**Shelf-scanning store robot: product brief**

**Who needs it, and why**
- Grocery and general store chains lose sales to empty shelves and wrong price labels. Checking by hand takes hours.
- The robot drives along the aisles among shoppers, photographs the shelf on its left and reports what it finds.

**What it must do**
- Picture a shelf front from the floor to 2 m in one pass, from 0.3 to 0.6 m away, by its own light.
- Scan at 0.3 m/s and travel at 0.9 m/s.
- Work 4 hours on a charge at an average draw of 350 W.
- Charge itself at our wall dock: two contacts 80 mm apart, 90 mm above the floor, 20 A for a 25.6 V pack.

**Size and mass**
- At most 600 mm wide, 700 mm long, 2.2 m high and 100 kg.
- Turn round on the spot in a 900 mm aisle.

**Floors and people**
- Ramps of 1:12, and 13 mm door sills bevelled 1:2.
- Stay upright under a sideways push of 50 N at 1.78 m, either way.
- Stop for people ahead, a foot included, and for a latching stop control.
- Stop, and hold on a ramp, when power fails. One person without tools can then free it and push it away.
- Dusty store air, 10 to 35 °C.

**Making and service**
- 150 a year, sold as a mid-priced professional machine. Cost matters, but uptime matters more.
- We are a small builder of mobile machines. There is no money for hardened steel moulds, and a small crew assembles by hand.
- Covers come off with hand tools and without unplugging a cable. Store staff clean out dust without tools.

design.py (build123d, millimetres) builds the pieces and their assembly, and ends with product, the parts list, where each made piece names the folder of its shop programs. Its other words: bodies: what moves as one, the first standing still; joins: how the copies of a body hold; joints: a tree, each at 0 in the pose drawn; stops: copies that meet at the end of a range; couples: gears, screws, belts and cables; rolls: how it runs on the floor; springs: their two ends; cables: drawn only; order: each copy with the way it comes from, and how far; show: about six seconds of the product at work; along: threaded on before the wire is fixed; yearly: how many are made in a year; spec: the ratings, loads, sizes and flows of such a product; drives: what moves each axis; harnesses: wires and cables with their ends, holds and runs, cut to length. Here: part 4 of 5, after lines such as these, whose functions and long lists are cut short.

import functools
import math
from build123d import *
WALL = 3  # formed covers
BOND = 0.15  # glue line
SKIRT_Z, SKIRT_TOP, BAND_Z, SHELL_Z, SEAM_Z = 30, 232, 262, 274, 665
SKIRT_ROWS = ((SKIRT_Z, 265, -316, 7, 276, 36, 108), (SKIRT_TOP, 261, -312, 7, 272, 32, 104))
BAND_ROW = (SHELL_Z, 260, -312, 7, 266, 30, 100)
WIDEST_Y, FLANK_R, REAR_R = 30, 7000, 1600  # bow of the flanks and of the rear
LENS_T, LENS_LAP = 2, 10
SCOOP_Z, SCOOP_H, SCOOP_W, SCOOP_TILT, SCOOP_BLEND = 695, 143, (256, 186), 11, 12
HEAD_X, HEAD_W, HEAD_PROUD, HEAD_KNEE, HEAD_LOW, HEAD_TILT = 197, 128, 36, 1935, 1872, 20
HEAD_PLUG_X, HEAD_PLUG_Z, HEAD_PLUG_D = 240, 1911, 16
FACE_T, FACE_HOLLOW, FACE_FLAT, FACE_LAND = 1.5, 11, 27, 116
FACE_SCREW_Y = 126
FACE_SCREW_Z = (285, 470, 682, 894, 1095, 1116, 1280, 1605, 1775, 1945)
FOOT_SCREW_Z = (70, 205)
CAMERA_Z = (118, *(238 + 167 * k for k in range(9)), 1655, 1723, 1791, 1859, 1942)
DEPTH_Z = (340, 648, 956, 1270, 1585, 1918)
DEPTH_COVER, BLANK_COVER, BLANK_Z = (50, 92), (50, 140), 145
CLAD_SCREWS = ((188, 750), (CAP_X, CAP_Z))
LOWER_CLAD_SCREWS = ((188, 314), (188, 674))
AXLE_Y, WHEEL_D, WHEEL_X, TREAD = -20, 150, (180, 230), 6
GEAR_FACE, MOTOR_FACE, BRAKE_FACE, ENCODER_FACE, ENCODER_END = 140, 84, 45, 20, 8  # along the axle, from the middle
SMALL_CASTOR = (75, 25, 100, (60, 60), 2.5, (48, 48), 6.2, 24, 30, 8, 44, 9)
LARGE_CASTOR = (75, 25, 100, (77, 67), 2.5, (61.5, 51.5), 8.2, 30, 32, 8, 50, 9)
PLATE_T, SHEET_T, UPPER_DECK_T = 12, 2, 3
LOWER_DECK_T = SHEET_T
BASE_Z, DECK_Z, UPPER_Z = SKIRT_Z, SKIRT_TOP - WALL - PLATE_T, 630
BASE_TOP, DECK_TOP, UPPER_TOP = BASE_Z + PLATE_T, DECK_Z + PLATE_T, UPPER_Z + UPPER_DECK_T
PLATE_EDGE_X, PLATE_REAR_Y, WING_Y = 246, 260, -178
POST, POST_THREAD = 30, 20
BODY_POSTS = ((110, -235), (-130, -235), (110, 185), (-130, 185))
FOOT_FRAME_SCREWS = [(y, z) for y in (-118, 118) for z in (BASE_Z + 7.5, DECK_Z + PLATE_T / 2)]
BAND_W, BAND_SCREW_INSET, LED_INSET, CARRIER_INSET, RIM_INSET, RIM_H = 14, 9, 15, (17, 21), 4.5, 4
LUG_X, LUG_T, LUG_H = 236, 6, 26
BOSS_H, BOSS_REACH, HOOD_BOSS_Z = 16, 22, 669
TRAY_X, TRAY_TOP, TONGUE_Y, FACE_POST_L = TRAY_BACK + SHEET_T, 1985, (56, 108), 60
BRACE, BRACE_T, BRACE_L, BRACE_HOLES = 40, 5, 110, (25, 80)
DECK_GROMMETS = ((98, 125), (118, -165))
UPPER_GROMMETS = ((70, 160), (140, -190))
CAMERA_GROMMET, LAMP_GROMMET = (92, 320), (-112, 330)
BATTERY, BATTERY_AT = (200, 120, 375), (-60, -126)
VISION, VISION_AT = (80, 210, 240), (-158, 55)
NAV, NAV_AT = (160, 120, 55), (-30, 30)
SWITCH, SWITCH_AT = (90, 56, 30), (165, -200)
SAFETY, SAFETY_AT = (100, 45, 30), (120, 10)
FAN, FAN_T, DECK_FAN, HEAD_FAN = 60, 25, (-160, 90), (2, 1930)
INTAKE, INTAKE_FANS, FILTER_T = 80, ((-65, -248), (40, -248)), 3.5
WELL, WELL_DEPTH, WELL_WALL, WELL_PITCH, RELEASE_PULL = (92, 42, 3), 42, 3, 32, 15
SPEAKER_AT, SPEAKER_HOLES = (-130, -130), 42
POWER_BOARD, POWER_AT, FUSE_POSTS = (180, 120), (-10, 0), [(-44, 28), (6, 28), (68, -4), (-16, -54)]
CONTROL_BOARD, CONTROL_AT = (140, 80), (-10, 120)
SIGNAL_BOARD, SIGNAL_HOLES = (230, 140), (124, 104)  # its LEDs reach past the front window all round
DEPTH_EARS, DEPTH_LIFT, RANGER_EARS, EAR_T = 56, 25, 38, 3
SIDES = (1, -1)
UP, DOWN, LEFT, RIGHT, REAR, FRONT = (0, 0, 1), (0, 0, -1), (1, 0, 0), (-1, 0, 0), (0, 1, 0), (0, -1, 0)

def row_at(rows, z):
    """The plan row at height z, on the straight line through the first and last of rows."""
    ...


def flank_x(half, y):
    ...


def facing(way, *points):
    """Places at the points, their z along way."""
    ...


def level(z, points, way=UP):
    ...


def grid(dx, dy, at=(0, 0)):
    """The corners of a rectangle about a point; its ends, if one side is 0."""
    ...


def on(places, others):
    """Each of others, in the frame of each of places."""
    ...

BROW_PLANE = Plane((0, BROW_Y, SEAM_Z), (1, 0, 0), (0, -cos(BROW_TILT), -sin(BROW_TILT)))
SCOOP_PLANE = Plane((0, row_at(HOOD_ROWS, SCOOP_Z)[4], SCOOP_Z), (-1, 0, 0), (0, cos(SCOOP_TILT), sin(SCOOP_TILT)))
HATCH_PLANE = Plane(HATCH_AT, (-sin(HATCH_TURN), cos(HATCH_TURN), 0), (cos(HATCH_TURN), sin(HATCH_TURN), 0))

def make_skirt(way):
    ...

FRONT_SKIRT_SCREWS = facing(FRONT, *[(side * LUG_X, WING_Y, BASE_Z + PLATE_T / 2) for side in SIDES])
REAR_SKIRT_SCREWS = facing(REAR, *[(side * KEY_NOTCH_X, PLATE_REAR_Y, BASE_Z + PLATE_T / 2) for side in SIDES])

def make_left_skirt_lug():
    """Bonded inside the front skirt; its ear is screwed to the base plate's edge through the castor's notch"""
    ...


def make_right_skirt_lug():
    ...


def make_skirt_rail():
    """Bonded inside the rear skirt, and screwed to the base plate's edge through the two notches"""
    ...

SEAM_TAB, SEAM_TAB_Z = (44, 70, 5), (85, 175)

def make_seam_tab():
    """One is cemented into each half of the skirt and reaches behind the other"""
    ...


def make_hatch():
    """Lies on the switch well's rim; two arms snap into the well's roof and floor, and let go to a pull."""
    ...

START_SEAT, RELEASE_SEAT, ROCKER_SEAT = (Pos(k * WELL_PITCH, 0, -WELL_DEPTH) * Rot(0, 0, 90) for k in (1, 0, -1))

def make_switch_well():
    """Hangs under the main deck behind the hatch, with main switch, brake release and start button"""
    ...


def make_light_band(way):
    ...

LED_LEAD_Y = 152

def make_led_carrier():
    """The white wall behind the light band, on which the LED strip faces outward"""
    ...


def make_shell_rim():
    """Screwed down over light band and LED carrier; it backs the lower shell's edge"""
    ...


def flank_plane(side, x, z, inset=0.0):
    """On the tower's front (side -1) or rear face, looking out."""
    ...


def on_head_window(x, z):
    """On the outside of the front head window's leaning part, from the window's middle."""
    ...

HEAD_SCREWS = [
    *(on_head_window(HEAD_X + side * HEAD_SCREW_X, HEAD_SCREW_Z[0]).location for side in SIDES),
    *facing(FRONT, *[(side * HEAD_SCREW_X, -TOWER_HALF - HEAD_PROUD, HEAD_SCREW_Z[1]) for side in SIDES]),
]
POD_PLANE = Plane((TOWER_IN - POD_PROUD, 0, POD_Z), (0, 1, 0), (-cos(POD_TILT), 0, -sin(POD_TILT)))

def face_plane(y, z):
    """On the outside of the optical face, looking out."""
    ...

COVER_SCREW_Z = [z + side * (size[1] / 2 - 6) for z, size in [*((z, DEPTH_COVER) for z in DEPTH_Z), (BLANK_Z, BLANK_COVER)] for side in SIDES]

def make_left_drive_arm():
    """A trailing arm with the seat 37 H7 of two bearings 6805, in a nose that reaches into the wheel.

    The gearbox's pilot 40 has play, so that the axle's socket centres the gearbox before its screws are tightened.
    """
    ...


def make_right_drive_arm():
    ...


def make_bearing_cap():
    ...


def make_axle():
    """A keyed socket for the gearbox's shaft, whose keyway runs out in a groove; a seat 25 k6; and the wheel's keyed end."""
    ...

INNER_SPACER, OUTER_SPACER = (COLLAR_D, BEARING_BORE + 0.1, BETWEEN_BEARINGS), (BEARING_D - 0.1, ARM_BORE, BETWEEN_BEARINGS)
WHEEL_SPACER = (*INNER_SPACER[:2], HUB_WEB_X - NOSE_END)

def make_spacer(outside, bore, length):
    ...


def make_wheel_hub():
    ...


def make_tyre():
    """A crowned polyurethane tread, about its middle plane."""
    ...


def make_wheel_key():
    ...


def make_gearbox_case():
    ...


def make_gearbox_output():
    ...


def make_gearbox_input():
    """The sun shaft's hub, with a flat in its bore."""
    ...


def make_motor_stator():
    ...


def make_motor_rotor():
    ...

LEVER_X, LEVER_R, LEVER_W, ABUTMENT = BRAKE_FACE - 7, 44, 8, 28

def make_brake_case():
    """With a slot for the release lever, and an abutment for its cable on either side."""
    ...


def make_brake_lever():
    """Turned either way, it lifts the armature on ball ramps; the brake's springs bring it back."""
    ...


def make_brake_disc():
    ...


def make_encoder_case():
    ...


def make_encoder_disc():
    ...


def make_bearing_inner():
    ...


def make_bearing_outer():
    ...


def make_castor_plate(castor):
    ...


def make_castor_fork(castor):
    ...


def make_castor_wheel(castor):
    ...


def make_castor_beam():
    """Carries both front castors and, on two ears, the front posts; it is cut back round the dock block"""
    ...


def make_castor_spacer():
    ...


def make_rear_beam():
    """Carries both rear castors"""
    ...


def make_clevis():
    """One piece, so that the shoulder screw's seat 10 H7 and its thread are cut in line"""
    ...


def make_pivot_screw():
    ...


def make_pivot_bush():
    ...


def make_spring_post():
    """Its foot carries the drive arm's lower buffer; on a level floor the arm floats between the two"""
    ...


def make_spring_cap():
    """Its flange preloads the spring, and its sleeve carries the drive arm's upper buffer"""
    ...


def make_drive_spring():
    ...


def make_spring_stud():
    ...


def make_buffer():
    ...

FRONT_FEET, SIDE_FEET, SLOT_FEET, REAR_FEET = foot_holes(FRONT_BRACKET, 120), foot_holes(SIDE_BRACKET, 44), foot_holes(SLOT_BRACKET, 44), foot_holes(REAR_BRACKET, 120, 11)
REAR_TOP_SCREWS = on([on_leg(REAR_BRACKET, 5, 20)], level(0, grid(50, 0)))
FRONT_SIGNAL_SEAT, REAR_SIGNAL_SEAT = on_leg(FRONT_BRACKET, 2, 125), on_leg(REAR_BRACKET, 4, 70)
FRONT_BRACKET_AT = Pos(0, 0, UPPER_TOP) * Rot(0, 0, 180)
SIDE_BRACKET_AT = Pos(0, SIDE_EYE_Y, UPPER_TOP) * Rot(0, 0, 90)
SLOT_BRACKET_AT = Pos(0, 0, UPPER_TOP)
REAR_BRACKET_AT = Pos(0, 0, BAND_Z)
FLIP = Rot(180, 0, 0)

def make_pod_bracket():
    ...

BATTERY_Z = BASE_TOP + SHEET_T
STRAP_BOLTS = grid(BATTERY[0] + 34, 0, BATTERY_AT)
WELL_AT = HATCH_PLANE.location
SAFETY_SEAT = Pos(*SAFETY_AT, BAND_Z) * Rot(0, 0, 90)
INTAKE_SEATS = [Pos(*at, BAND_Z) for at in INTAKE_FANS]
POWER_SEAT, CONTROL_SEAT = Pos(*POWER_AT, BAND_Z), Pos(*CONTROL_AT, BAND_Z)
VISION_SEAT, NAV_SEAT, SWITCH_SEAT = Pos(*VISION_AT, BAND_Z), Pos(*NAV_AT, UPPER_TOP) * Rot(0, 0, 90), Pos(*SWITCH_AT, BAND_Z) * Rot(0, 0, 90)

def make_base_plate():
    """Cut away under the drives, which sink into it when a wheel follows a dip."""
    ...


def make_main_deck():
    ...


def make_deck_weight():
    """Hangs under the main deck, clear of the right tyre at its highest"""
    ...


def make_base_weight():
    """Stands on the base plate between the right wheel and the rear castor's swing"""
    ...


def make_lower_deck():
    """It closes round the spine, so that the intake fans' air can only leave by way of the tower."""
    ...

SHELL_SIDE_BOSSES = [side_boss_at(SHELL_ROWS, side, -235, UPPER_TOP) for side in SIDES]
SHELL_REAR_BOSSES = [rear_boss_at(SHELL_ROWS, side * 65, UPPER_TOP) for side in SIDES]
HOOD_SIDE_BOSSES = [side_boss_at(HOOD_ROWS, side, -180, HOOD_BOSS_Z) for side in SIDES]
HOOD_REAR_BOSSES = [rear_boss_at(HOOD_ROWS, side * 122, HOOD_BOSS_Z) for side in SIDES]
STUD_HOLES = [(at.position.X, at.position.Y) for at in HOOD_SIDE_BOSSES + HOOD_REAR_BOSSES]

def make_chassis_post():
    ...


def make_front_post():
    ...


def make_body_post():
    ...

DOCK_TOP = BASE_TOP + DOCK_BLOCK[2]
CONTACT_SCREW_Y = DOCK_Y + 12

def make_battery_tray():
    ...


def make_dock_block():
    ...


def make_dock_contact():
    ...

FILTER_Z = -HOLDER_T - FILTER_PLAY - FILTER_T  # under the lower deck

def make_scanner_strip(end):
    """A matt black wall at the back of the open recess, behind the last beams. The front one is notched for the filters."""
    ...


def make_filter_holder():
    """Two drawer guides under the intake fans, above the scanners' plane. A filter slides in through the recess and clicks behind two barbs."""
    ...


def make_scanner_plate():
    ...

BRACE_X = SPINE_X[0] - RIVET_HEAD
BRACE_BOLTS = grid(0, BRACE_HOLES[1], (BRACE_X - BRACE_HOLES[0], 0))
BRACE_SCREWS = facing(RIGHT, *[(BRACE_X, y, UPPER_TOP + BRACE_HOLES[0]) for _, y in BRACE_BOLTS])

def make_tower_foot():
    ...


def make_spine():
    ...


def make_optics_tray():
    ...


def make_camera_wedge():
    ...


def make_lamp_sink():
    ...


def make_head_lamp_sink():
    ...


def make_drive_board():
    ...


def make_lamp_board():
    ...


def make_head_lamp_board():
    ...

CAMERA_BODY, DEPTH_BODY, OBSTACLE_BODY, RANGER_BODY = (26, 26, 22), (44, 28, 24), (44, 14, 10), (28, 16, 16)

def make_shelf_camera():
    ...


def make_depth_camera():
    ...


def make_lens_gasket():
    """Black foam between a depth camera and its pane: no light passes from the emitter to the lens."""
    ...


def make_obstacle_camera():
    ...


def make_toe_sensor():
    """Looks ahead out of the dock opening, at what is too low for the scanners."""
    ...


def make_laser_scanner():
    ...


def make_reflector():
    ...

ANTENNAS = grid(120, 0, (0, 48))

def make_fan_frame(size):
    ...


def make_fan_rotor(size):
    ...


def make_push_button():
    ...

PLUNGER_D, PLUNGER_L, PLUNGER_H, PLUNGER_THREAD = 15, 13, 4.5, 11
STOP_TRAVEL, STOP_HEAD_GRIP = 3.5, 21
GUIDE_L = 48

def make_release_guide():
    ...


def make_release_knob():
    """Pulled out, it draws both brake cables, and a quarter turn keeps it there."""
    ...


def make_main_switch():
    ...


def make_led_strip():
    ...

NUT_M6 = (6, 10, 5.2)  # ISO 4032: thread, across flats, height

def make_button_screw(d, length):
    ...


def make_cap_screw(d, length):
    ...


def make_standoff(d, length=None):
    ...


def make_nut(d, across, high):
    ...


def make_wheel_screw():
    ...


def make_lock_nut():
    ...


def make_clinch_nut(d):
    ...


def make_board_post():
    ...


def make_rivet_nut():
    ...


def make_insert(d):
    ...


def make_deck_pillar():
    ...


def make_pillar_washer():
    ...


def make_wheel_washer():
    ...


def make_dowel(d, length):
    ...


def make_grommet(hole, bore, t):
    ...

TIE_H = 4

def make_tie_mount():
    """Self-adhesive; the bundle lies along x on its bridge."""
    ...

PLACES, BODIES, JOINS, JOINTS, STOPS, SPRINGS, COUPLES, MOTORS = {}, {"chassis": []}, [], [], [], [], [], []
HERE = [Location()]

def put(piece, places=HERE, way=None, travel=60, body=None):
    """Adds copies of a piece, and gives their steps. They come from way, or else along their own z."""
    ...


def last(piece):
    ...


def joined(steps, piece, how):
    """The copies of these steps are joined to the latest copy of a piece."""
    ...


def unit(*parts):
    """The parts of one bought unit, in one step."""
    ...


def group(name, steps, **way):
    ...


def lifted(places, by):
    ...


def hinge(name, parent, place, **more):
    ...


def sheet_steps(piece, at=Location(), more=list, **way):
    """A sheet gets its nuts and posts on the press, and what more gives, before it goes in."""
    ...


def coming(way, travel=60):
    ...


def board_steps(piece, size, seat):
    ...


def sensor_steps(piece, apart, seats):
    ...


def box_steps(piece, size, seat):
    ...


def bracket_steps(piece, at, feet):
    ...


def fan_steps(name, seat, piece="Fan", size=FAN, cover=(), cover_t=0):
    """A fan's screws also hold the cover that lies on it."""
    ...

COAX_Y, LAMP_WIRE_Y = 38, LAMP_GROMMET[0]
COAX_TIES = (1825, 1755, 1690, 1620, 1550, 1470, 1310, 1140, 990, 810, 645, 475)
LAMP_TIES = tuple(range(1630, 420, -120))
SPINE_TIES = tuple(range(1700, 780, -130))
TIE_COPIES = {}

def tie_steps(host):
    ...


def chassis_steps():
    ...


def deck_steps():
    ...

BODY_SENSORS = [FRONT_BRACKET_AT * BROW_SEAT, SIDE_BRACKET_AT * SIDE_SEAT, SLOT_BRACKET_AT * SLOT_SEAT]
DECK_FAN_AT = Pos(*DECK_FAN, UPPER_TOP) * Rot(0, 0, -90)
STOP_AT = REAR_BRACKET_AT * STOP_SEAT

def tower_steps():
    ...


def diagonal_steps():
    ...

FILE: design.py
def equipment_steps():
    hinge("emergency stop", "chassis", STOP_AT, type="slide", range=[-STOP_TRAVEL, 0], holds_by=["Stop button-1", "Stop plunger-1"])
    pads = level(BATTERY_Z + BATTERY[2], grid(BATTERY[0] - 40, 0, BATTERY_AT))
    strap = put("Battery strap", [Pos(*BATTERY_AT, BAND_Z)]) + joined(put("Strap pad", pads, DOWN), "Battery strap", "glue")
    return [
        *[step for side, seat in zip(("right", "left"), INTAKE_SEATS) for step in fan_steps(f"{side} intake", seat, "Intake fan", INTAKE)],
        *put("Battery", [Pos(*BATTERY_AT, BATTERY_Z)], travel=300),
        *group("strap", strap, **coming(UP, 100)),
        *diagonal_steps(),
        *put("Button screw M4x8", level(BAND_Z + SHEET_T, STRAP_BOLTS)),
        *box_steps("Vision computer", VISION, VISION_SEAT),
        *box_steps("Network switch", SWITCH, SWITCH_SEAT),
        *[{"put": step["put"], "path": [[0, 0, 70], [-110, 0, 0]]} for step in box_steps("Safety controller", SAFETY, SAFETY_SEAT)],
        *board_steps("Power board", POWER_BOARD, POWER_SEAT),
        *board_steps("Control board", CONTROL_BOARD, CONTROL_SEAT),
        *bracket_steps("Rear bracket", REAR_BRACKET_AT, REAR_FEET),
        *unit(put("Stop button", [STOP_AT]), put("Stop plunger", [STOP_AT], body="emergency stop")),
        *put("Panel nut", [STOP_AT * FLIP * Pos(0, 0, SHEET_T)], travel=35),
        *board_steps("Signal board", SIGNAL_BOARD, REAR_BRACKET_AT * REAR_SIGNAL_SEAT),
        *sheet_steps("Upper deck", path=[[0, 0, 8], [-450, 0, 0]]),
        *put("Button screw M4x8", lifted(on([REAR_BRACKET_AT], REAR_TOP_SCREWS), UPPER_DECK_T)),
        *put("Button screw M8x20", level(UPPER_TOP, BODY_POSTS)),
        *put("Tower brace", [Pos(BRACE_X, 0, UPPER_TOP) * Rot(0, 0, 180)], RIGHT),
        *put("Button screw M5x10", level(UPPER_TOP + BRACE_T, BRACE_BOLTS)),
        *put("Cap screw M5x20", lifted(BRACE_SCREWS, BRACE_T)),
        *put("Grommet 30x3", level(UPPER_TOP, UPPER_GROMMETS)),
        *put("Grommet 16x3", level(UPPER_TOP, STUD_HOLES)),
        *box_steps("Navigation computer", NAV, NAV_SEAT),
        *put("Antenna", on([NAV_SEAT], level(NAV[2], ANTENNAS))),
        *fan_steps("deck fan", DECK_FAN_AT),
        *put("Speaker", [Pos(*SPEAKER_AT, UPPER_TOP)]),
        *put("Button screw M3x8", level(UPPER_TOP + EAR_T, grid(SPEAKER_HOLES, SPEAKER_HOLES, SPEAKER_AT))),
        *bracket_steps("Front bracket", FRONT_BRACKET_AT, FRONT_FEET),
        *bracket_steps("Side bracket", SIDE_BRACKET_AT, SIDE_FEET),
        *bracket_steps("Slot bracket", SLOT_BRACKET_AT, SLOT_FEET),
        *sensor_steps("Obstacle camera", DEPTH_EARS, BODY_SENSORS),
        *board_steps("Signal board", SIGNAL_BOARD, FRONT_BRACKET_AT * FRONT_SIGNAL_SEAT * Rot(0, 0, 180)),
        *[step for host in ("Upper deck-1", "Slot bracket-1") for step in tie_steps(host)],
    ]


def face_screws(heights):
    return [face_plane(side * FACE_SCREW_Y, z).location for z in heights for side in SIDES]


def flank_screws(screws):
    return [flank_plane(side, x, z).location for side in SIDES for x, z in screws]


def tower_cover_steps():
    cladding = put("Tower cladding")
    for end, way, turn, plug_x in (("Front", FRONT, 0, HEAD_PLUG_X), ("Rear", REAR, 180, 2 * HEAD_X - HEAD_PLUG_X)):
        window = Pos(HEAD_X, 0) * Rot(0, 0, turn)
        cladding += joined(put(f"{end} head bezel", way=way), "Tower cladding", "glue")
        cladding += joined(put("Insert M3", lifted(on([window], HEAD_SCREWS), -LENS_T)), f"{end} head bezel", "press")
        cladding += put(f"{end} head window", [window], way) + put("Black button screw M3x8", on([window], HEAD_SCREWS))
        cladding += joined(put("Hole plug", [window * on_head_window(plug_x, HEAD_PLUG_Z).location]), f"{end} head window", "snap")
    cladding += joined(put("Side pod", way=RIGHT), "Tower cladding", "glue") + joined(put("Slot window", [POD_PLANE.location]), "Side pod", "glue")
    (x, low), (_, high) = LOWER_CLAD_SCREWS
    strips = [flank_plane(side, x, (low + high) / 2, WALL).location * Rot(0, 0, turn) for side, turn in ((-1, 0), (1, 180))]
    foot = put("Foot frame") + joined(put("Insert", lifted(face_screws(FOOT_SCREW_Z), -FACE_T)), "Foot frame", "press")
    return [
        *group("foot frame", foot, **coming(LEFT, 60)),
        *put("Cap screw M4x12", facing(LEFT, *[(PLATE_EDGE_X + 4, y, z) for y, z in FOOT_FRAME_SCREWS])),
        *[step for strip in strips for step in put("Lower cladding", [strip], tuple(strip.x_axis.direction), 120)],
        *[step for face in ("Foot face", "Lower face", "Upper face") for step in sheet_steps(face, **coming(LEFT))],
        *put("Black button screw M4x8", face_screws(FOOT_SCREW_Z + FACE_SCREW_Z)),
        *put("Depth window", [face_plane(0, z).location for z in DEPTH_Z]),
        *put("Blank cover", [face_plane(0, BLANK_Z).location]),
        *put("Black button screw M3x6", lifted([face_plane(0, z).location for z in COVER_SCREW_Z], LENS_T)),
        *group("cladding", cladding, path=[[-110, 0, 0], [0, 0, 300], [-200, 0, 0]]),
        *put("Button screw M4x8", flank_screws(LOWER_CLAD_SCREWS + CLAD_SCREWS), travel=12),
        *joined(put("Screw cap", flank_screws(CLAD_SCREWS[1:])), "Tower cladding", "glue"),
    ]


def seam_tab_at(z):
    lean = Vector(SKIRT_ROWS[0][1] - SKIRT_ROWS[1][1], 0, SKIRT_TOP - SKIRT_Z)
    return Plane((-row_at(SKIRT_ROWS, z)[1], WIDEST_Y, z), REAR, Vector(REAR).cross(lean)).offset(WALL + BOND).location


def skirt_steps():
    """The skirt goes on before the lower shell and the hood; four screws free both its halves and open the drive bay all round."""
    steps, lugs = [], {"Front": (("Left skirt lug", RIGHT), ("Right skirt lug", LEFT)), "Rear": (("Skirt rail", FRONT),)}
    for end, way, tab_z in zip(lugs, (FRONT, REAR), SEAM_TAB_Z):
        half = put(f"{end} skirt") + joined(put("Seam tab", [seam_tab_at(tab_z)]), f"{end} skirt", "glue")
        for lug, side in lugs[end]:
            half += joined(put(lug, way=side), f"{end} skirt", "glue")
        steps += group(f"{end.lower()} skirt", half, **coming(way, 380))
    steps += put("Cap screw M5x20", lifted(FRONT_SKIRT_SCREWS + REAR_SKIRT_SCREWS, LUG_T))
    steps += joined(put("Fan filter", lifted(INTAKE_SEATS, FILTER_Z - LOWER_DECK_T), FRONT, 120), "Filter holder", "snap")
    return steps + joined(put("Hatch", [WELL_AT]), "Switch well", "snap")


def slot_pane_at():
    """Inside the roof of the scoop, behind the slot."""
    return SCOOP_PLANE.location * Pos(0, SCOOP_H + 1) * Rot(45, 0, 0) * Pos(0, 21, -WALL - BOND) * FLIP


def body_cover_steps():
    shell = put("Lower shell")
    for piece, places, way in (("Rear lens", HERE, FRONT), ("Button ring", HERE, FRONT), ("Side boss", SHELL_SIDE_BOSSES, DOWN), ("Rear boss", SHELL_REAR_BOSSES, FRONT)):
        shell += joined(put(piece, places, way, 30), "Lower shell", "glue")
    hood = put("Hood")
    for piece, places, way in (
        ("Display lens", HERE, REAR),
        ("Brow window", [BROW_PLANE.offset(-WALL - BOND - LENS_T).location], REAR),
        ("Side bezel", HERE, LEFT),
        ("Lap strip", HERE, (1, 0, -1)),
    ):
        hood += joined(put(piece, places, way, 30), "Hood", "glue")
    hood += joined(put("Rear panel", way=REAR), "Lap strip", "glue")
    hood += joined(put("Slot window", [slot_pane_at()], FRONT, 30), "Rear panel", "glue")
    for piece, places, cover in (("Side boss", HOOD_SIDE_BOSSES, "Hood"), ("Rear boss", HOOD_REAR_BOSSES, "Rear panel")):
        for at in places:
            stud = joined(put(piece, [at]), cover, "glue") + put("Ball stud", [at], DOWN) + put("Nut M5", lifted([at], BOSS_H))
            hood += group(last("Ball stud").lower(), stud, **coming(DOWN, 60))
    JOINS.extend([f"Ball stud-{k + 1}", f"Grommet 16x3-{k + 1}", "snap"] for k in range(len(STUD_HOLES)))
    return [
        *group("lower shell", shell, path=[[0, 0, 640], [-600, 0, 0]]),
        *put("Cap screw M5x25", lifted(SHELL_SIDE_BOSSES + SHELL_REAR_BOSSES, BOSS_H)),
        *put("Stop head", [STOP_AT], body="emergency stop"),
        *put("Bright button screw M8x30", lifted([STOP_AT], PLUNGER_H + STOP_HEAD_GRIP), body="emergency stop"),
        *group("hood", hood, path=[[0, 0, 300], [-600, 0, 0]]),
    ]


ORDER = [*chassis_steps(), *deck_steps(), *tower_steps(), *equipment_steps(), *tower_cover_steps(), *skirt_steps(), *body_cover_steps()]


# ================================================================ wiring
# Rails at the battery's 25.6 V (21 empty, 29.2 on the dock), through a 25 A fuse and the main relay, which the main switch closes:
#   +LEFT, +RIGHT  7.5 A each, behind the two stop relays: the motors' bridges ("Drive supply")
#   +BRAKE         2 A, on a pole of its own of the stop relays: the bridges' gate drivers, and both brake coils, chopped to 24 V
#   +VISION        10 A: vision computer, and through it 15 shelf and 6 depth cameras ("Vision supply", "Cameras"); it sleeps on the dock ("Trigger")
#   +NAV           4 A: navigation computer with its six obstacle cameras, ranger, two fans and speaker
#   +LAMP          3 A: three lamp boards with constant-current drivers, flashed by the control board ("Control supply", "Lamps")
# Rails at a steady 24 V, from the power board's 60 W converter behind a 4 A fuse:
#   +AUX           1 A: network switch and the two intake fans
#   +LOGIC         3 A: processors, signal lights, and the safety controller with both scanners and the toe sensor ("Safety link", "Scanners")
# The safety controller drops the stop relays for the stop button, a protective field or a pulled brake release.
# After the button or the release only the start button brings them back, and only if their break contacts show that neither is welded.
# It reads both encoders' second heads ("Wheel speed") and picks the scanners' field set by a two-of-four code:
#   at rest or under 0.1 m/s, either way: the robot's own outline only, toe sensor muted, so that it can dock, or back and turn out of a stop
#   ahead to 0.4 m/s: 0.2 m, and to 1 m/s: 0.9 m, both with the toe sensor; turning left or right: the corners' swing and 0.1 m
#   backward or on the spot above 0.1 m/s, or ahead above 1.1 m/s: stop
# Each motor, its Hall sensors, encoder and brake plug into their drive board.
# The dock charges with 20 A through an ideal diode and a 25 A fuse; the pack reports charge, current and temperature on CAN ("Battery data").
HARNESSES = []


def plug(board, ref):
    return {"board": board, "ref": ref}


def socket(copy, by, at, out, row, **more):
    """An end on a bought unit, given in that unit's coordinates."""
    piece, k = copy.rsplit("-", 1)
    place = PLACES[piece][int(k) - 1]
    out, row = (tuple((place * Pos(way)).position - place.position) for way in (out, row))
    return {"on": copy, "by": by, "at": tuple((place * Pos(at)).position), "out": out, "row": row, **more}


def coax_socket(piece, k, body):
    return socket(f"{piece}-{k}", "SMA", (body[0] / 2, 0, 0.65 * body[2]), LEFT, REAR)


def obstacle_socket(k):
    return socket(f"Obstacle camera-{k}", "SMA", (0, 0, 0), DOWN, LEFT)


def on_vision(by, y, z):
    return socket("Vision computer-1", by, (VISION[0] / 2, y, z), LEFT, REAR)


def on_nav(by, out, along):
    row = (-out[1], out[0], 0)
    return socket("Navigation computer-1", by, (out[0] * NAV[0] / 2 + row[0] * along, out[1] * NAV[1] / 2 + row[1] * along, 28), out, row)


def on_switch(by, x, y=-8):
    return socket("Network switch-1", by, (x, y, SWITCH[2]), UP, LEFT)


def on_safety(by, x, y=0):
    return socket("Safety controller-1", by, (x, y, SAFETY[2]), UP, LEFT)


def later(step, places):
    """Ends or holds that are plugged or closed after another step than their harness."""
    return {name: {**place, "after": step} for name, place in places.items()}


def ties(bundle, *names):
    holds = {}
    for name in names:
        copy, place = TIE_COPIES[name]
        holds[name] = {"tie": copy, "at": tuple((place * Pos(0, 0, TIE_H + bundle / 2 + 0.2)).position), "along": tuple(place.x_axis.direction)}
    return holds


def post_tie(k, side, z, bundle):
    return {"tie": f"Body post-{k}", "at": tuple(Vector(*BODY_POSTS[k - 1], z) + Vector(side) * (POST + bundle + 0.4) / 2), "along": UP}


def through(grommet, z, way=1):
    """Points on both sides of a grommet in a deck, going up (1) or down."""
    return [(*grommet, z - way * 14), (*grommet, z + way * 14)]


def beside(point, dx, dy):
    return (point[0] + dx, point[1] + dy)


def pin_to_pin(a, b, cores, first=1):
    """Wires from pin first of a, and pin 1 of b, onward. A core is (net, size and colour, amps)."""
    return [[net, f"{a}.{first + k}", f"{b}.{k + 1}", wire, amps] for k, (net, wire, amps) in enumerate(cores)]


def coax(a, b):
    return {"kind": "RG178 coax", "d": 1.8, "from": a, "to": b, "amps": 0.2}


def ethernet(a, b):
    return {"kind": "Cat6 slim patch cable", "d": 3.6, "from": a, "to": b, "amps": 0.2}


def safety_cable(end, name, cores, before, kind, d):
    """From a sensor to the safety controller's pins after before. The first two cores are the supply, which the sensors share."""
    listed = [[f"{name.upper()}_{net}" if n > 1 else net, str(n + 1), str(before + n + 1), colour, amps] for n, (net, colour, amps) in enumerate(cores)]
    return {"kind": kind, "d": d, "from": end, "to": "safety", "cores": listed}


def harness(name, after, ends, holds, runs, cover=None, **conductors):
    """A run's free lengths, between its ends and holds in turn, stand in CUT_LENGTHS. Cables have a cover only on the first run, the trunk."""
    lengths, laid = iter(CUT_LENGTHS.get(name, [0] * 99)), []
    for run in runs:
        laid.append([word for stop in run[:-1] for word in ([stop, next(lengths)] if isinstance(stop, str) else [stop])] + run[-1:])
    if cover:
        laid = [{"via": run, "cover": cover} if "wires" in conductors and "cables" not in conductors or run is laid[0] else run for run in laid]
    HARNESSES.append({"name": name, "after": after, "ends": ends, "holds": holds, "runs": laid, **conductors})

CUT_LENGTHS = {
    "Left motor": [165],
    "Left encoder": [145],
    "Left brake": [170],
    "Right motor": [170],
    "Right encoder": [180],
    "Right brake": [150],
    "Battery": [240],
    "Battery data": [220],
    "Dock": [150, 210, 290, 150],
    "Drive supply": [180, 150, 115, 130, 185],
    "Wheel speed": [340, 170, 190],
    "Switch well": [105, 70, 75, 125, 250, 140],
    "Vision supply": [130],
    "Control supply": [135],
    "Trigger": [110],
    "Switch supply": [340, 230],
    "Intake fans": [130, 40, 240],
    "Safety link": [105],
    "Stop": [225, 185],
    "Lamps": [215, 275, 125, 125, 125, 125, 125, 125, 125, 125, 125, 125, 130, 115, 95],
    "Cameras": [75, 70, 75, 75, 85, 165, 180, 155, 190, 170, 180, 200, 100, 190, 190, 65, 70, 85, 80, 85, 75, 90, 85, 90, 90, 95, 90, 90, 105, 115, 150, 125, 110, 105, 90, *[140, 135, 125, 120, 125, 135, 140] * 3],
    "Scanners": [190, 110, 185, 75, 130, 130, 155, 150, 190, 185, 115, 140, 65, 195],
    "Vision link": [125, 400],
    "Navigation link": [145, 105, 335],
    "Navigation supply": [370, 220],
    "Signals": [165, 155, 180, 110, 115, 275, 165, 160, 75],
    "Head sensors": [135, 135, 135, 135, 135, 135, 135, 120, 260, 205, 115, 250, 170, 100, 90, 85, 75, 75, 75, 95],
    "Brow camera": [190, 80],
    "Side camera": [115],
    "Rear camera": [145, 150],
    "Deck fan": [90],
    "Speaker": [100],
}
POWER, CONTROL = "Power board-1", "Control board-1"
CAN = [("CANH", "AWG22 yellow", 0.05), ("CANL", "AWG22 green", 0.05)]
# The drives' leads arch down to their boards, clear of the brake levers, with slack for the arms' travel. Three are led behind the axle at an x and a height.
LEAD_ARCH_Y, LEAD_ARCHES = 54, {"Left encoder": [(20, 135)], "Right encoder": [(-72, 130)], "Right brake": [(-4, 130)]}

for k, side in ((1, 1), (2, -1)):
    board, name = f"Drive board-{k}", "Left" if side > 0 else "Right"
    halls = [(f"HALL{n + 1}", f"AWG24 {colour}", 0.01) for n, colour in enumerate(("yellow", "brown", "grey"))]
    phases = [(net, f"AWG18 silicone {colour}", 4.3) for net, colour in zip("UVW", ("red", "black", "white"))]
    pulses = [("+3V3", "AWG26 red", 0.03), ("GND", "AWG26 black", 0.03), ("ENC_A", "AWG26 yellow", 0.01), ("ENC_B", "AWG26 white", 0.01)]
    for what, copy, at, ref, cores in (
        ("motor", "Motor stator", (0, 33, BRAKE_FACE + 18), "J2", [*halls, ("GND", "AWG24 blue", 0.03), *phases, ("+3V3", "AWG24 green", 0.03)]),
        ("encoder", "Encoder case", (5 * side, 26, ENCODER_END + 4.5), "J3", pulses),
        ("brake", "Brake case", (0, 23, ENCODER_FACE + 4), "J4", [("+BRAKE", "AWG24 silicone red", 0.3), ("BRAKE", "AWG24 silicone black", 0.3)]),
    ):
        ends = {"board": plug(board, ref), what: socket(f"{copy}-{k}", "lead", at, REAR, LEFT)}
        arch = [(x, AXLE_Y + LEAD_ARCH_Y, z) for x, z in LEAD_ARCHES.get(f"{name} {what}", [])]
        harness(f"{name} {what}", "Drive board-2", ends, {}, [[what, *arch, "board"]], wires=pin_to_pin("board", what, cores))

harness(
    "Battery", CONTROL,
    {"board": plug(POWER, "J1"), "pack": socket("Battery-1", "XT60", (85, 35, BATTERY[2]), UP, RIGHT)}, {},
    [["board", (52, -52, 460), "pack"]],
    wires=pin_to_pin("board", "pack", [("GND", "AWG12 silicone black", 17), ("+BAT", "AWG12 silicone red", 17)]),
)
harness(
    "Battery data", CONTROL,
    {"board": plug(POWER, "J12"), "pack": socket("Battery-1", "JST XH 3", (-15, 40, BATTERY[2]), UP, LEFT)}, {},
    [["board", (-64, -54, 445), "pack"]], "twisted",
    wires=pin_to_pin("board", "pack", [*CAN, ("GND", "AWG22 black", 0.05)]),
)
# These two go onto contacts and drive boards while the chassis is open, and are led up through the decks afterwards.
harness(
    "Dock", "Dock contact-2",
    {
        **later(CONTROL, {"board": {**plug(POWER, "J2"), "keyed": "a male plug, where the battery's is female"}}),
        **{pole: socket(f"Dock contact-{k}", "ring M4", (0, CONTACT_SCREW_Y, DOCK_TOP + SHEET_T), REAR, UP) for k, pole in ((1, "plus"), (2, "minus"))},
    },
    later(CONTROL, ties(8, "dock", "charge")),
    [
        ["plus", (45, -250, 150), (78, -288, 190), "dock"],
        ["minus", (10, -245, 145), (72, -290, 185), "dock"],
        ["dock", (100, -215, 192), (111, -170, 200), *through(beside(DECK_GROMMETS[1], -6, 0), BAND_Z - 10), (110, -138, 296), "charge", (92, -38, 335), "board"],
    ],
    "braid",
    wires=[["GND", "board.1", "minus.1", "AWG12 silicone black", 20], ["+DOCK", "board.2", "plus.1", "AWG12 silicone red", 20]],
)
harness(
    "Drive supply", "Drive board-2",
    {
        "left": plug("Drive board-1", "J1"),
        "right": plug("Drive board-2", "J1"),
        **later(CONTROL, {f"{side} fuse": {**plug(POWER, ref), "keyed": "either way round: both outlets are alike"} for side, ref in (("left", "J5"), ("right", "J6"))}),
    },
    {name: {"at": (*beside(DECK_GROMMETS[0], -4, -2), z), "along": DOWN} for name, z in (("above", 310), ("below", 200))},
    [["left fuse", (65, 85, 365), "above"], ["right fuse", (78, 85, 355), "above"], ["above", "below"], ["below", "left"], ["below", (40, 118, 140), "right"]],
    "ties",
    wires=[
        wire
        for side in ("left", "right")
        for wire in pin_to_pin(
            f"{side} fuse", side,
            [("GND", "AWG18 black", 4.7), *CAN, (f"+{side.upper()}>+VM", "AWG18 red", 4.3), ("+BRAKE", "AWG22 violet", 0.33), ("+LOGIC", "AWG22 orange", 0.05)],
        )
    ],
)
SPEED_CORES = (("+SENSE", "brown", 0.03), ("GND", "blue", 0.03), ("SPEED_A", "black", 0.01), ("SPEED_B", "white", 0.01))
SPEED_WAY = beside(DECK_GROMMETS[0], 4.5, -6)
harness(
    "Wheel speed", "@main deck",
    {
        **{name: socket(f"Encoder case-{k}", "lead", (-5 * side, 26, ENCODER_END + 4.5), REAR, LEFT) for k, side, name in ((1, 1, "left"), (2, -1, "right"))},
        **later(CONTROL, {"safety": on_safety("Micro-Fit 2x4", 26, -13)}),
    },
    ties(6.3, "speed"),
    [
        ["speed", (98, 85, 182), (*SPEED_WAY, DECK_Z - 4), (*SPEED_WAY, BAND_Z + 14), (128, 85, 335), "safety"],
        *([name, (x, -22, 165), "speed"] for name, x in (("left", 16), ("right", -8))),
    ],
    "ties",
    cables=[safety_cable(name, name, SPEED_CORES, 4 * k, "4x0.14 robot cable", 3.9) for k, name in enumerate(("left", "right"))],
)
harness(
    "Switch well", "@main deck",
    {
        "switch": socket("Main switch-1", "spade 4.8", (0, 0, -17.1), DOWN, LEFT, pitch=7),
        "start": socket("Start button-1", "lead", (0, 0, -30), DOWN, LEFT),
        "release": socket("Release guide-1", "lead", (8.5, 0, 8 - GUIDE_L), LEFT, REAR),
        **later(CONTROL, {"relay": plug(POWER, "J3"), "safety": on_safety("Micro-Fit 2x2", 36)}),
    },
    {**ties(4, "key"), "above": {"at": (*beside(DECK_GROMMETS[0], 7, 3), 300), "along": UP}},
    [
        *([end, "key"] for end in ("switch", "start", "release")),
        ["key", (*beside(DECK_GROMMETS[0], 7, 5), DECK_TOP), "above"],
        ["above", (60, 95, 385), "relay"],
        ["above", (115, 85, 345), "safety"],
    ],
    "braid",
    wires=[
        *pin_to_pin("relay", "switch", [("KEY", "AWG20 red", 0.1), ("KEYED", "AWG20 blue", 0.1)]),
        *pin_to_pin("safety", "start", [("START_OUT", "AWG24 grey", 0.01), ("START", "AWG24 green", 0.01)]),
        *pin_to_pin("safety", "release", [("BRAKED_OUT", "AWG24 brown", 0.01), ("BRAKED", "AWG24 white", 0.01)], 3),
    ],
)
harness(
    "Vision supply", CONTROL,
    {"board": plug(POWER, "J7"), "computer": on_vision("Mini-Fit 2x1", -45, 130)}, {},
    [["board", (-70, 25, 360), "computer"]],
    wires=pin_to_pin("board", "computer", [("GND", "AWG18 black", 6.5), ("+VISION", "AWG18 red", 6.5)]),
)
harness(
    "Control supply", CONTROL,
    {"power": plug(POWER, "J9"), "control": plug(CONTROL, "J1")}, {},
    [["power", (-45, 80, 335), "control"]],
    wires=pin_to_pin(
        "power", "control",
        [
            *[("GND", "AWG20 black", 1.6)] * 2, *CAN, ("DOCKED", "AWG22 brown", 0.01),
            ("+LAMP", "AWG20 red", 2.2), ("STOP_A", "AWG22 blue", 0.01), ("STOP_B", "AWG22 white", 0.01), ("+LOGIC", "AWG22 orange", 1.1), ("FEEDBACK", "AWG22 grey", 0.01),
        ],
    ),
)
harness(
    "Trigger", CONTROL,
    {"board": plug(CONTROL, "J4"), "computer": on_vision("JST PH 3", 85, 100)}, {},
    [["board", "computer"]],
    wires=pin_to_pin("board", "computer", [("TRIGGER", "AWG26 white", 0.01), ("GND", "AWG26 black", 0.01), ("WAKE", "AWG26 yellow", 0.01)]),
)
harness(
    "Switch supply", CONTROL,
    {"board": plug(POWER, "J10"), "switch": on_switch("JST XH 2", 32, 16)}, ties(3, "switch feed"),
    [["board", (0, 40, 410), (120, 20, 420), "switch feed", (149, -140, 390), "switch"]],
    wires=pin_to_pin("board", "switch", [("+AUX", "AWG22 red", 0.2), ("GND", "AWG22 black", 0.2)]),
)
INTAKE_ENDS = {side: socket(f"Intake fan frame-{k}", "lead", (INTAKE / 2, 28, 12), LEFT, REAR) for k, side in ((1, "right"), (2, "left"))}
harness(
    "Intake fans", CONTROL,
    {"board": plug(POWER, "J11"), **INTAKE_ENDS}, ties(3.5, "intake"),
    [["right", (-8, -205, 274), (70, -204, 272), "intake"], ["left", "intake"], ["intake", (84, -135, 275), (86, -40, 285), (84, 5, 305), "board"]], "sleeve",
    wires=[wire for k, end in enumerate(INTAKE_ENDS) for wire in pin_to_pin("board", end, [("+AUX", "AWG24 red", 0.1), ("GND", "AWG24 black", 0.1)], 1 + 2 * k)],
)
harness(
    "Safety link", CONTROL,
    {"board": plug(POWER, "J4"), "safety": on_safety("Micro-Fit 2x3", -10)}, {},
    [["board", (95, -2, 332), "safety"]],
    wires=pin_to_pin(
        "board", "safety",
        [("+LOGIC", "AWG22 orange", 0.7), ("GND", "AWG22 black", 0.7), ("TEST", "AWG22 brown", 0.01), ("STOP_A", "AWG22 blue", 0.04), ("STOP_B", "AWG22 white", 0.04), ("FEEDBACK", "AWG22 grey", 0.01)],
    ),
)
harness(
    "Stop", last("Panel nut"),
    {"safety": on_safety("JST PA 4", 14), "button": socket("Stop button-1", "lead", (0, 0, -30), DOWN, LEFT)}, {"post": post_tie(3, FRONT, 410, 4.5)},
    [["safety", (122, 80, 372), (110, 160, 380), "post", (70, 165, 440), (5, 180, 400), "button"]], "sleeve",
    wires=pin_to_pin("safety", "button", [(net, f"AWG22 {colour}", 0.01) for net, colour in (("PULSE_A", "orange"), ("PULSE_B", "brown"), ("BUTTON_A", "blue"), ("BUTTON_B", "white"))]),
)

LAMP_HOLDS = [f"lamp {z}" for z in LAMP_TIES[::-1]]
LAMP_ENDS = {"lower": plug("Lamp board-1", "J1"), "upper": plug("Lamp board-2", "J1"), "head": plug("Head lamp board-1", "J1")}
harness(
    "Lamps", CONTROL,
    {"board": plug(CONTROL, "J2"), **LAMP_ENDS}, ties(6, "lamp feed", *LAMP_HOLDS),
    [
        ["board", (80, 72, 335), (140, 50, 362), "lamp feed", (165, -95, 340), (200, *LAMP_GROMMET), (225, *LAMP_GROMMET), (240, LAMP_WIRE_Y, 365), *LAMP_HOLDS],
        *([f"lamp {z}", (262, -108, z + rise), end] for z, rise, end in zip((430, 1150, 1630), (70, 60, 45), LAMP_ENDS)),
    ],
    "braid",
    wires=[wire for k, end in enumerate(LAMP_ENDS) for wire in pin_to_pin("board", end, [("+LAMP", "AWG24 red", 0.75), ("GND", "AWG24 black", 0.75), ("DIM", "AWG24 white", 0.01)], 1 + 3 * k)],
)

CAMERA_ENDS = {
    **{f"shelf {k + 1}": coax_socket("Shelf camera", k + 1, CAMERA_BODY) for k in range(len(CAMERA_Z))},
    **{f"depth {k + 1}": coax_socket("Depth camera", k + 1, DEPTH_BODY) for k in range(len(DEPTH_Z))},
}
COAX_HOLDS = [f"coax {z}" for z in COAX_TIES]
# Each link has a 50 ohm SMA socket of its own on the computer: three rows of seven, 20 apart.
CAMERA_PORTS = {
    f"{name} port": {**on_vision("SMA", 20 * (k % 7) - 30, 165 + 20 * (k // 7)), "keyed": f"sleeve and socket numbered {k + 1}"} for k, name in enumerate(CAMERA_ENDS)
}
harness(
    "Cameras", CONTROL,
    {**CAMERA_PORTS, **CAMERA_ENDS},
    {**ties(9, "coax feed", *COAX_HOLDS), "grommet": {"at": (TRAY_X + 4, *CAMERA_GROMMET), "along": RIGHT}, "fan-out": {"at": (10, 85, 447), "along": RIGHT}},
    [
        [*COAX_HOLDS, (245, 50, 385), (250, 80, 335), "grommet", (190, 88, 330), "coax feed", (90, 80, 440), "fan-out"],
        *([name, next((f"coax {z}" for z in COAX_TIES if z < end["at"][2] - 65), "grommet")] for name, end in CAMERA_ENDS.items()),
        *(["fan-out", port] for port in CAMERA_PORTS),
    ],
    "ties",
    cables=[coax(name, f"{name} port") for name in CAMERA_ENDS],
)

FIELD_CORES = (("+SCAN", "brown", 0.16), ("GND", "blue", 0.16), ("FIELD_A", "black", 0.01), ("FIELD_B", "white", 0.01))
SELECT_CORES = tuple((f"SELECT_{n + 1}", colour, 0.01) for n, colour in enumerate(("grey", "pink", "yellow", "green")))
SCAN_WAY = beside(DECK_GROMMETS[1], 5, 0)
harness(
    "Scanners", "@main deck",
    {
        **{f"{end} {what}": socket(f"Laser scanner-{k}", "lead", (x, 25, 10), REAR, LEFT) for k, end in ((1, "front"), (2, "rear")) for what, x in (("data", -12), ("fields", -18))},
        **later(CONTROL, {f"{end} port": {**on_switch("RJ45", x), "keyed": "any port of the switch will do"} for end, x in (("front", 10), ("rear", 30))}),
        **later(CONTROL, {"safety": {**on_safety("Micro-Fit 2x10", -33), "fitted_in_place": True}}),
        "toe sensor": socket("Toe sensor-1", "M5 4", (0, 0, 0), DOWN, LEFT),
    },
    {
        **ties(8, "scan rear", "scan right", "scan left"), **ties(3.9, "toe"), **later(CONTROL, ties(9.8, "fields")),
        **{name: {"at": (*SCAN_WAY, z), "along": UP} for name, z in (("below", DECK_Z - 8), ("above", BAND_Z + 15))},
    },
    [
        ["scan rear", (-120, -25, 208), "scan right", "scan left", (118, -100, 175), "below", "above"],
        *([f"rear {what}", "scan rear"] for what in ("data", "fields")),
        *([f"front {what}", (150, -222, 204), (130, -188, 183), "below"] for what in ("data", "fields")),
        *(["above", (142, y, 372), f"{end} port"] for end, y in (("front", -188), ("rear", -176))),
        ["above", (128, -135, 305), "fields", (126, -52, 335), "safety"],
        ["toe sensor", "toe", (100, -185, 115), "below"],
    ],
    "ties",
    cables=[
        *(ethernet(f"{end} data", f"{end} port") for end in ("front", "rear")),
        *(safety_cable(f"{end} fields", end, FIELD_CORES + SELECT_CORES, 8 * k, "8x0.14 cable", 4.9) for k, end in enumerate(("front", "rear"))),
        safety_cable("toe sensor", "toe", FIELD_CORES, 16, "4x0.14 cable", 3.9),
    ],
)
harness(
    "Vision link", CONTROL,
    {"computer": on_vision("RJ45", -80, 190), "switch": on_switch("RJ45", -10)}, {"post": post_tie(1, REAR, 410, 3.6)},
    [["switch", "post", (85, -110, 500), (0, -30, 500), "computer"]],
    cables=[ethernet("computer", "switch")],
)

BODY_DONE = last("Tie mount")
harness(
    "Navigation link", BODY_DONE,
    {"computer": on_nav("RJ45", RIGHT, 35), "switch": on_switch("RJ45", -30)}, {"low": post_tie(1, LEFT, 440, 3.6), "high": post_tie(1, LEFT, 540, 3.6)},
    [["switch", "low", "high", *through(UPPER_GROMMETS[1], UPPER_Z), (90, -160, 680), "computer"]],
    cables=[ethernet("computer", "switch")],
)
harness(
    "Navigation supply", BODY_DONE,
    {"board": plug(POWER, "J8"), "computer": on_nav("Mini-Fit 2x2", FRONT, 65)}, {"post": post_tie(3, FRONT, 540, 5)},
    [["board", (-30, 90, 410), (90, 155, 470), "post", *through(beside(UPPER_GROMMETS[0], -3, -3), UPPER_Z), (72, 125, 672), "computer"]], "braid",
    wires=pin_to_pin("board", "computer", [("GND", "AWG20 black", 2.3), CAN[0], ("+NAV", "AWG20 red", 2.3), CAN[1]]),
)

SIGNAL_ENDS = {
    "rear": plug("Signal board-1", "J1"),
    "front": plug("Signal board-2", "J1"),
    "band": socket("LED strip-1", "lead", (flank_x(BAND_ROW[1], LED_LEAD_Y) - CARRIER_INSET[0] + BOND, LED_LEAD_Y, BAND_Z + 6), RIGHT, REAR),
}
harness(
    "Signals", BODY_DONE,
    {"board": plug(CONTROL, "J3"), **SIGNAL_ENDS},
    {"low": post_tie(3, RIGHT, 420, 4), "high": post_tie(3, RIGHT, 570, 3), **ties(3, "strip", "signal rear", "signal middle", "signal front")},
    [
        ["board", "low", "high", *through(beside(UPPER_GROMMETS[0], 5, 3), UPPER_Z), (85, 135, 655), "signal rear", "signal middle", "signal front", (135, -200, 770), "front"],
        ["low", (86, 208, 465), (135, 212, 495), "rear"],
        ["board", (80, 152, 305), "strip", "band"],
    ],
    wires=[wire for k, end in enumerate(SIGNAL_ENDS) for wire in pin_to_pin("board", end, [("+LOGIC", "AWG24 orange", 0.5), ("GREEN", "AWG24 green", 0.25), ("BLUE", "AWG24 blue", 0.25)], 1 + 3 * k)],
)

FAN_CORES = [("+12V", "AWG24 red", 0.2), ("GND", "AWG24 black", 0.2)]
SPINE_HOLDS = [f"spine {z}" for z in SPINE_TIES]
# A head sensor: its socket, and its cable's way to the spine.
HEAD_ENDS = {
    "ahead": (obstacle_socket(1), [(160, -85, 1975), (136, -70, 1860), "pod lead"]),
    "ranger": (coax_socket("Laser ranger", 1, RANGER_BODY), [(135, -80, 1890), "pod lead"]),
    "aside": (obstacle_socket(3), [(140, -30, 1835), "pod lead"]),
    "behind": (obstacle_socket(2), [(160, 85, 1975), (136, 70, 1860), "fan lead"]),
}
harness(
    "Head sensors", BODY_DONE,
    {
        **{name: end for name, (end, _) in HEAD_ENDS.items()},
        **{f"{name} port": {**on_nav("SMA", FRONT, 16 * k - 62), "keyed": "coloured sleeves"} for k, name in enumerate(HEAD_ENDS)},
        "fan": socket("Fan frame-1", "lead", (FAN / 2, 0, 10), LEFT, REAR),
        "fan port": on_nav("JST XH 2", FRONT, 4),
    },
    {**ties(5, *SPINE_HOLDS), **ties(3.6, "fan lead", "pod lead"), "fan-out": {"at": (105, 0, 692), "along": (-1, 0, -0.5)}},
    [
        [*SPINE_HOLDS, "fan-out"],
        *([name, *way] for name, (_, way) in HEAD_ENDS.items()),
        ["fan", (143, 52, 1860), "fan lead", SPINE_HOLDS[0]],
        ["pod lead", SPINE_HOLDS[0]],
        *(["fan-out", f"{name} port"] for name in (*HEAD_ENDS, "fan")),
    ],
    cables=[coax(name, f"{name} port") for name in HEAD_ENDS],
    wires=pin_to_pin("fan port", "fan", FAN_CORES),
)
for name, k, port, holds, way in (
    ("Brow camera", 4, on_nav("SMA", RIGHT, -20), ties(1.8, "brow"), [(-30, -215, 715), (-68, -165, 650), "brow"]),
    ("Side camera", 5, on_nav("SMA", REAR, 68), {}, [(-160, -30, 700)]),
    ("Rear camera", 6, on_nav("SMA", LEFT, 30), ties(1.8, "slot"), [(-20, 160, 870), "slot"]),
):
    harness(name, BODY_DONE, {"camera": obstacle_socket(k), "port": port}, holds, [["camera", *way, "port"]], cables=[coax("camera", "port")])
for name, end, port, cores in (
    ("Deck fan", socket("Fan frame-2", "lead", (FAN / 2, 0, 10), LEFT, REAR), on_nav("JST XH 2", REAR, 0), FAN_CORES),
    ("Speaker", socket("Speaker-1", "lead", (20, 0, 24), LEFT, REAR), on_nav("JST PH 2", RIGHT, -48), [("SPEAKER_A", "AWG24 red", 0.6), ("SPEAKER_B", "AWG24 black", 0.6)]),
):
    harness(name, BODY_DONE, {"unit": end, "port": port}, {}, [["unit", "port"]], wires=pin_to_pin("port", "unit", cores))


def release_cable(side, drive, up):
    """A Bowden cable from the release knob to a brake's lever: its wire, and its sheath from the guide to the brake's abutment."""
    x, y, z = (drive * Pos(0, LEVER_R, LEVER_X)).position
    inward = tuple(-HATCH_PLANE.z_dir)
    yoke, mouth, free = (tuple((WELL_AT * RELEASE_SEAT * Pos(up, aside, -depth)).position) for aside, depth in ((0, RELEASE_PULL + 26), (0, GUIDE_L), (-6, GUIDE_L + 70)))
    sheath = [["chassis", mouth, inward], ["chassis", free, inward], [f"{side} arm", (x, y + ABUTMENT, z), FRONT]]
    wire = [["brake release", yoke, inward], *sheath, [f"{side} brake lever", (x, y + LEVER_W / 2, z), FRONT]]
    return [{"d": 1.5, "finish": "stainless steel", "through": wire}, {"d": 5, "finish": "black plastic", "through": sheath}]


def copies(piece, shape):
    return [place * shape for place in PLACES[piece]]


if __name__ == "__main__":
    assembly = Compound(children=[
        *copies("Base plate", make_base_plate()),  # Base plate
        *copies("Base weight", make_base_weight()),  # Base weight
        *copies("Deck weight", make_deck_weight()),  # Deck weight
        *copies("Clevis dowel", make_dowel(6, 20)),  # Clevis dowel
        *copies("Clevis", make_clevis()),  # Clevis
        *copies("Cap screw M6x35", make_cap_screw(6, 35)),  # Cap screw M6x35
        *copies("Left drive arm", make_left_drive_arm()),  # Left drive arm
        *copies("Right drive arm", make_right_drive_arm()),  # Right drive arm
        *copies("Axle", make_axle()),  # Axle
        *copies("Bearing outer ring", make_bearing_outer()),  # Bearing outer ring
        *copies("Bearing inner ring", make_bearing_inner()),  # Bearing inner ring
        *copies("Inner spacer", make_spacer(*INNER_SPACER)),  # Inner spacer
        *copies("Wheel spacer", make_spacer(*WHEEL_SPACER)),  # Wheel spacer
        *copies("Outer spacer", make_spacer(*OUTER_SPACER)),  # Outer spacer
        *copies("Gearbox case", make_gearbox_case()),  # Gearbox case
        *copies("Gearbox output", make_gearbox_output()),  # Gearbox output
        *copies("Gearbox input", make_gearbox_input()),  # Gearbox input
        *copies("Bearing cap", make_bearing_cap()),  # Bearing cap
        *copies("Cap screw M5x70", make_cap_screw(5, 70)),  # Cap screw M5x70
        *copies("Wheel key", make_wheel_key()),  # Wheel key
        *copies("Wheel hub", make_wheel_hub()),  # Wheel hub
        *copies("Tyre", make_tyre()),  # Tyre
        *copies("Wheel washer", make_wheel_washer()),  # Wheel washer
        *copies("Wheel screw", make_wheel_screw()),  # Wheel screw
        *copies("Motor stator", make_motor_stator()),  # Motor stator
        *copies("Motor rotor", make_motor_rotor()),  # Motor rotor
        *copies("Cap screw M4x12", make_cap_screw(4, 12)),  # Cap screw M4x12
        *copies("Brake case", make_brake_case()),  # Brake case
        *copies("Brake disc", make_brake_disc()),  # Brake disc
        *copies("Brake lever", make_brake_lever()),  # Brake lever
        *copies("Cap screw M3x30", make_cap_screw(3, 30)),  # Cap screw M3x30
        *copies("Encoder case", make_encoder_case()),  # Encoder case
        *copies("Encoder disc", make_encoder_disc()),  # Encoder disc
        *copies("Cap screw M3x16", make_cap_screw(3, 16)),  # Cap screw M3x16
        *copies("Cap screw M6x20", make_cap_screw(6, 20)),  # Cap screw M6x20
        *copies("Castor spacer", make_castor_spacer()),  # Castor spacer
        *copies("Castor beam", make_castor_beam()),  # Castor beam
        *copies("Spring stud", make_spring_stud()),  # Spring stud
        *copies("Nut M6", make_nut(*NUT_M6)),  # Nut M6
        *copies("Front castor plate", make_castor_plate(SMALL_CASTOR)),  # Front castor plate
        *copies("Front castor fork", make_castor_fork(SMALL_CASTOR)),  # Front castor fork
        *copies("Front castor wheel", make_castor_wheel(SMALL_CASTOR)),  # Front castor wheel
        *copies("Button screw M6x12", make_button_screw(6, 12)),  # Button screw M6x12
        *copies("Front post", make_front_post()),  # Front post
        *copies("Rear beam", make_rear_beam()),  # Rear beam
        *copies("Cap screw M6x80", make_cap_screw(6, 80)),  # Cap screw M6x80
        *copies("Cap screw M5x20", make_cap_screw(5, 20)),  # Cap screw M5x20
        *copies("Pivot bush", make_pivot_bush()),  # Pivot bush
        *copies("Rear castor plate", make_castor_plate(LARGE_CASTOR)),  # Rear castor plate
        *copies("Rear castor fork", make_castor_fork(LARGE_CASTOR)),  # Rear castor fork
        *copies("Rear castor wheel", make_castor_wheel(LARGE_CASTOR)),  # Rear castor wheel
        *copies("Button screw M8x16", make_button_screw(8, 16)),  # Button screw M8x16
        *copies("Spring post", make_spring_post()),  # Spring post
        *copies("Buffer", make_buffer()),  # Buffer
        *copies("Pivot screw", make_pivot_screw()),  # Pivot screw
        *copies("Drive spring", make_drive_spring()),  # Drive spring
        *copies("Spring cap", make_spring_cap()),  # Spring cap
        *copies("Dock block", make_dock_block()),  # Dock block
        *copies("Insert", make_insert(4)),  # Insert
        *copies("Insert M3", make_insert(3)),  # Insert M3
        *copies("Black button screw M3x8", make_button_screw(3, 8)),  # Black button screw M3x8
        *copies("Cap screw M5x25", make_cap_screw(5, 25)),  # Cap screw M5x25
        *copies("Dock contact", make_dock_contact()),  # Dock contact
        *copies("Battery tray", make_battery_tray()),  # Battery tray
        *copies("Button screw M5x10", make_button_screw(5, 10)),  # Button screw M5x10
        *copies("Standoff M3", make_standoff(3)),  # Standoff M3
        *copies("Drive board", make_drive_board()),  # Drive board
        *copies("Button screw M3x6", make_button_screw(3, 6)),  # Button screw M3x6
        *copies("Chassis post", make_chassis_post()),  # Chassis post
        *copies("Button screw M8x25", make_button_screw(8, 25)),  # Button screw M8x25
        *copies("Black button screw M8x25", make_button_screw(8, 25)),  # Black button screw M8x25
        *copies("Main deck", make_main_deck()),  # Main deck
        *copies("Foot dowel", make_dowel(8, 20)),  # Foot dowel
        *copies("Tower foot", make_tower_foot()),  # Tower foot
        *copies("Cap screw M8x20", make_cap_screw(8, 20)),  # Cap screw M8x20
        *copies("Cap screw M8x25", make_cap_screw(8, 25)),  # Cap screw M8x25
        *copies("Body post", make_body_post()),  # Body post
        *copies("Standoff M5", make_standoff(5)),  # Standoff M5
        *copies("Scanner plate", make_scanner_plate()),  # Scanner plate
        *copies("Laser scanner", make_laser_scanner()),  # Laser scanner
        *copies("Button screw M3x8", make_button_screw(3, 8)),  # Button screw M3x8
        *copies("Switch well", make_switch_well()),  # Switch well
        *copies("Start button", make_push_button()),  # Start button
        *copies("Release guide", make_release_guide()),  # Release guide
        *copies("Release knob", make_release_knob()),  # Release knob
        *copies("Button screw M4x8", make_button_screw(4, 8)),  # Button screw M4x8
        *copies("Main switch", make_main_switch()),  # Main switch
        *copies("Tie mount", make_tie_mount()),  # Tie mount
        *copies("Left skirt lug", make_left_skirt_lug()),  # Left skirt lug
        *copies("Right skirt lug", make_right_skirt_lug()),  # Right skirt lug
        *copies("Skirt rail", make_skirt_rail()),  # Skirt rail
        *copies("Seam tab", make_seam_tab()),  # Seam tab
        *copies("Front skirt", make_skirt(FRONT)),  # Front skirt
        *copies("Rear skirt", make_skirt(REAR)),  # Rear skirt
        *copies("Hatch", make_hatch()),  # Hatch
        *copies("Pillar washer", make_pillar_washer()),  # Pillar washer
        *copies("Deck pillar", make_deck_pillar()),  # Deck pillar
        *copies("Lower deck", make_lower_deck()),  # Lower deck
        *copies("Clinch nut M4", make_clinch_nut(4)),  # Clinch nut M4
        *copies("Board post", make_board_post()),  # Board post
        *copies("Front scanner strip", make_scanner_strip("Front")),  # Front scanner strip
        *copies("Rear scanner strip", make_scanner_strip("Rear")),  # Rear scanner strip
        *copies("Right scanner strip", make_scanner_strip("Right")),  # Right scanner strip
        *copies("Left scanner strip", make_scanner_strip("Left")),  # Left scanner strip
        *copies("Filter holder", make_filter_holder()),  # Filter holder
        *copies("Toe sensor", make_toe_sensor()),  # Toe sensor
        *copies("Button screw M3x12", make_button_screw(3, 12)),  # Button screw M3x12
        *copies("Grommet 30x2", make_grommet(30, 24, 2)),  # Grommet 30x2
        *copies("Front light band", make_light_band(FRONT)),  # Front light band
        *copies("Rear light band", make_light_band(REAR)),  # Rear light band
        *copies("LED carrier", make_led_carrier()),  # LED carrier
        *copies("Black button screw M3x20", make_button_screw(3, 20)),  # Black button screw M3x20
        *copies("LED strip", make_led_strip()),  # LED strip
        *copies("Shell rim", make_shell_rim()),  # Shell rim
        *copies("Spine", make_spine()),  # Spine
        *copies("Rivet nut", make_rivet_nut()),  # Rivet nut
        *copies("Optics tray", make_optics_tray()),  # Optics tray
        *copies("Clinch nut M3", make_clinch_nut(3)),  # Clinch nut M3
        *copies("Grommet 16x2", make_grommet(16, 12, 2)),  # Grommet 16x2
        *copies("Button screw M5x16", make_button_screw(5, 16)),  # Button screw M5x16
        *copies("Standoff M4", make_standoff(4)),  # Standoff M4
        *copies("Lock nut", make_lock_nut()),  # Lock nut
        *copies("Camera wedge", make_camera_wedge()),  # Camera wedge
        *copies("Shelf camera", make_shelf_camera()),  # Shelf camera
        *copies("Camera pillar", make_standoff(3, DEPTH_LIFT)),  # Camera pillar
        *copies("Depth camera", make_depth_camera()),  # Depth camera
        *copies("Lens gasket", make_lens_gasket()),  # Lens gasket
        *copies("Obstacle camera", make_obstacle_camera()),  # Obstacle camera
        *copies("Lamp sink", make_lamp_sink()),  # Lamp sink
        *copies("Lamp board", make_lamp_board()),  # Lamp board
        *copies("Reflector", make_reflector()),  # Reflector
        *copies("Head lamp sink", make_head_lamp_sink()),  # Head lamp sink
        *copies("Head lamp board", make_head_lamp_board()),  # Head lamp board
        *copies("Pod bracket", make_pod_bracket()),  # Pod bracket
        *copies("Fan frame", make_fan_frame(FAN)),  # Fan frame
        *copies("Fan rotor", make_fan_rotor(FAN)),  # Fan rotor
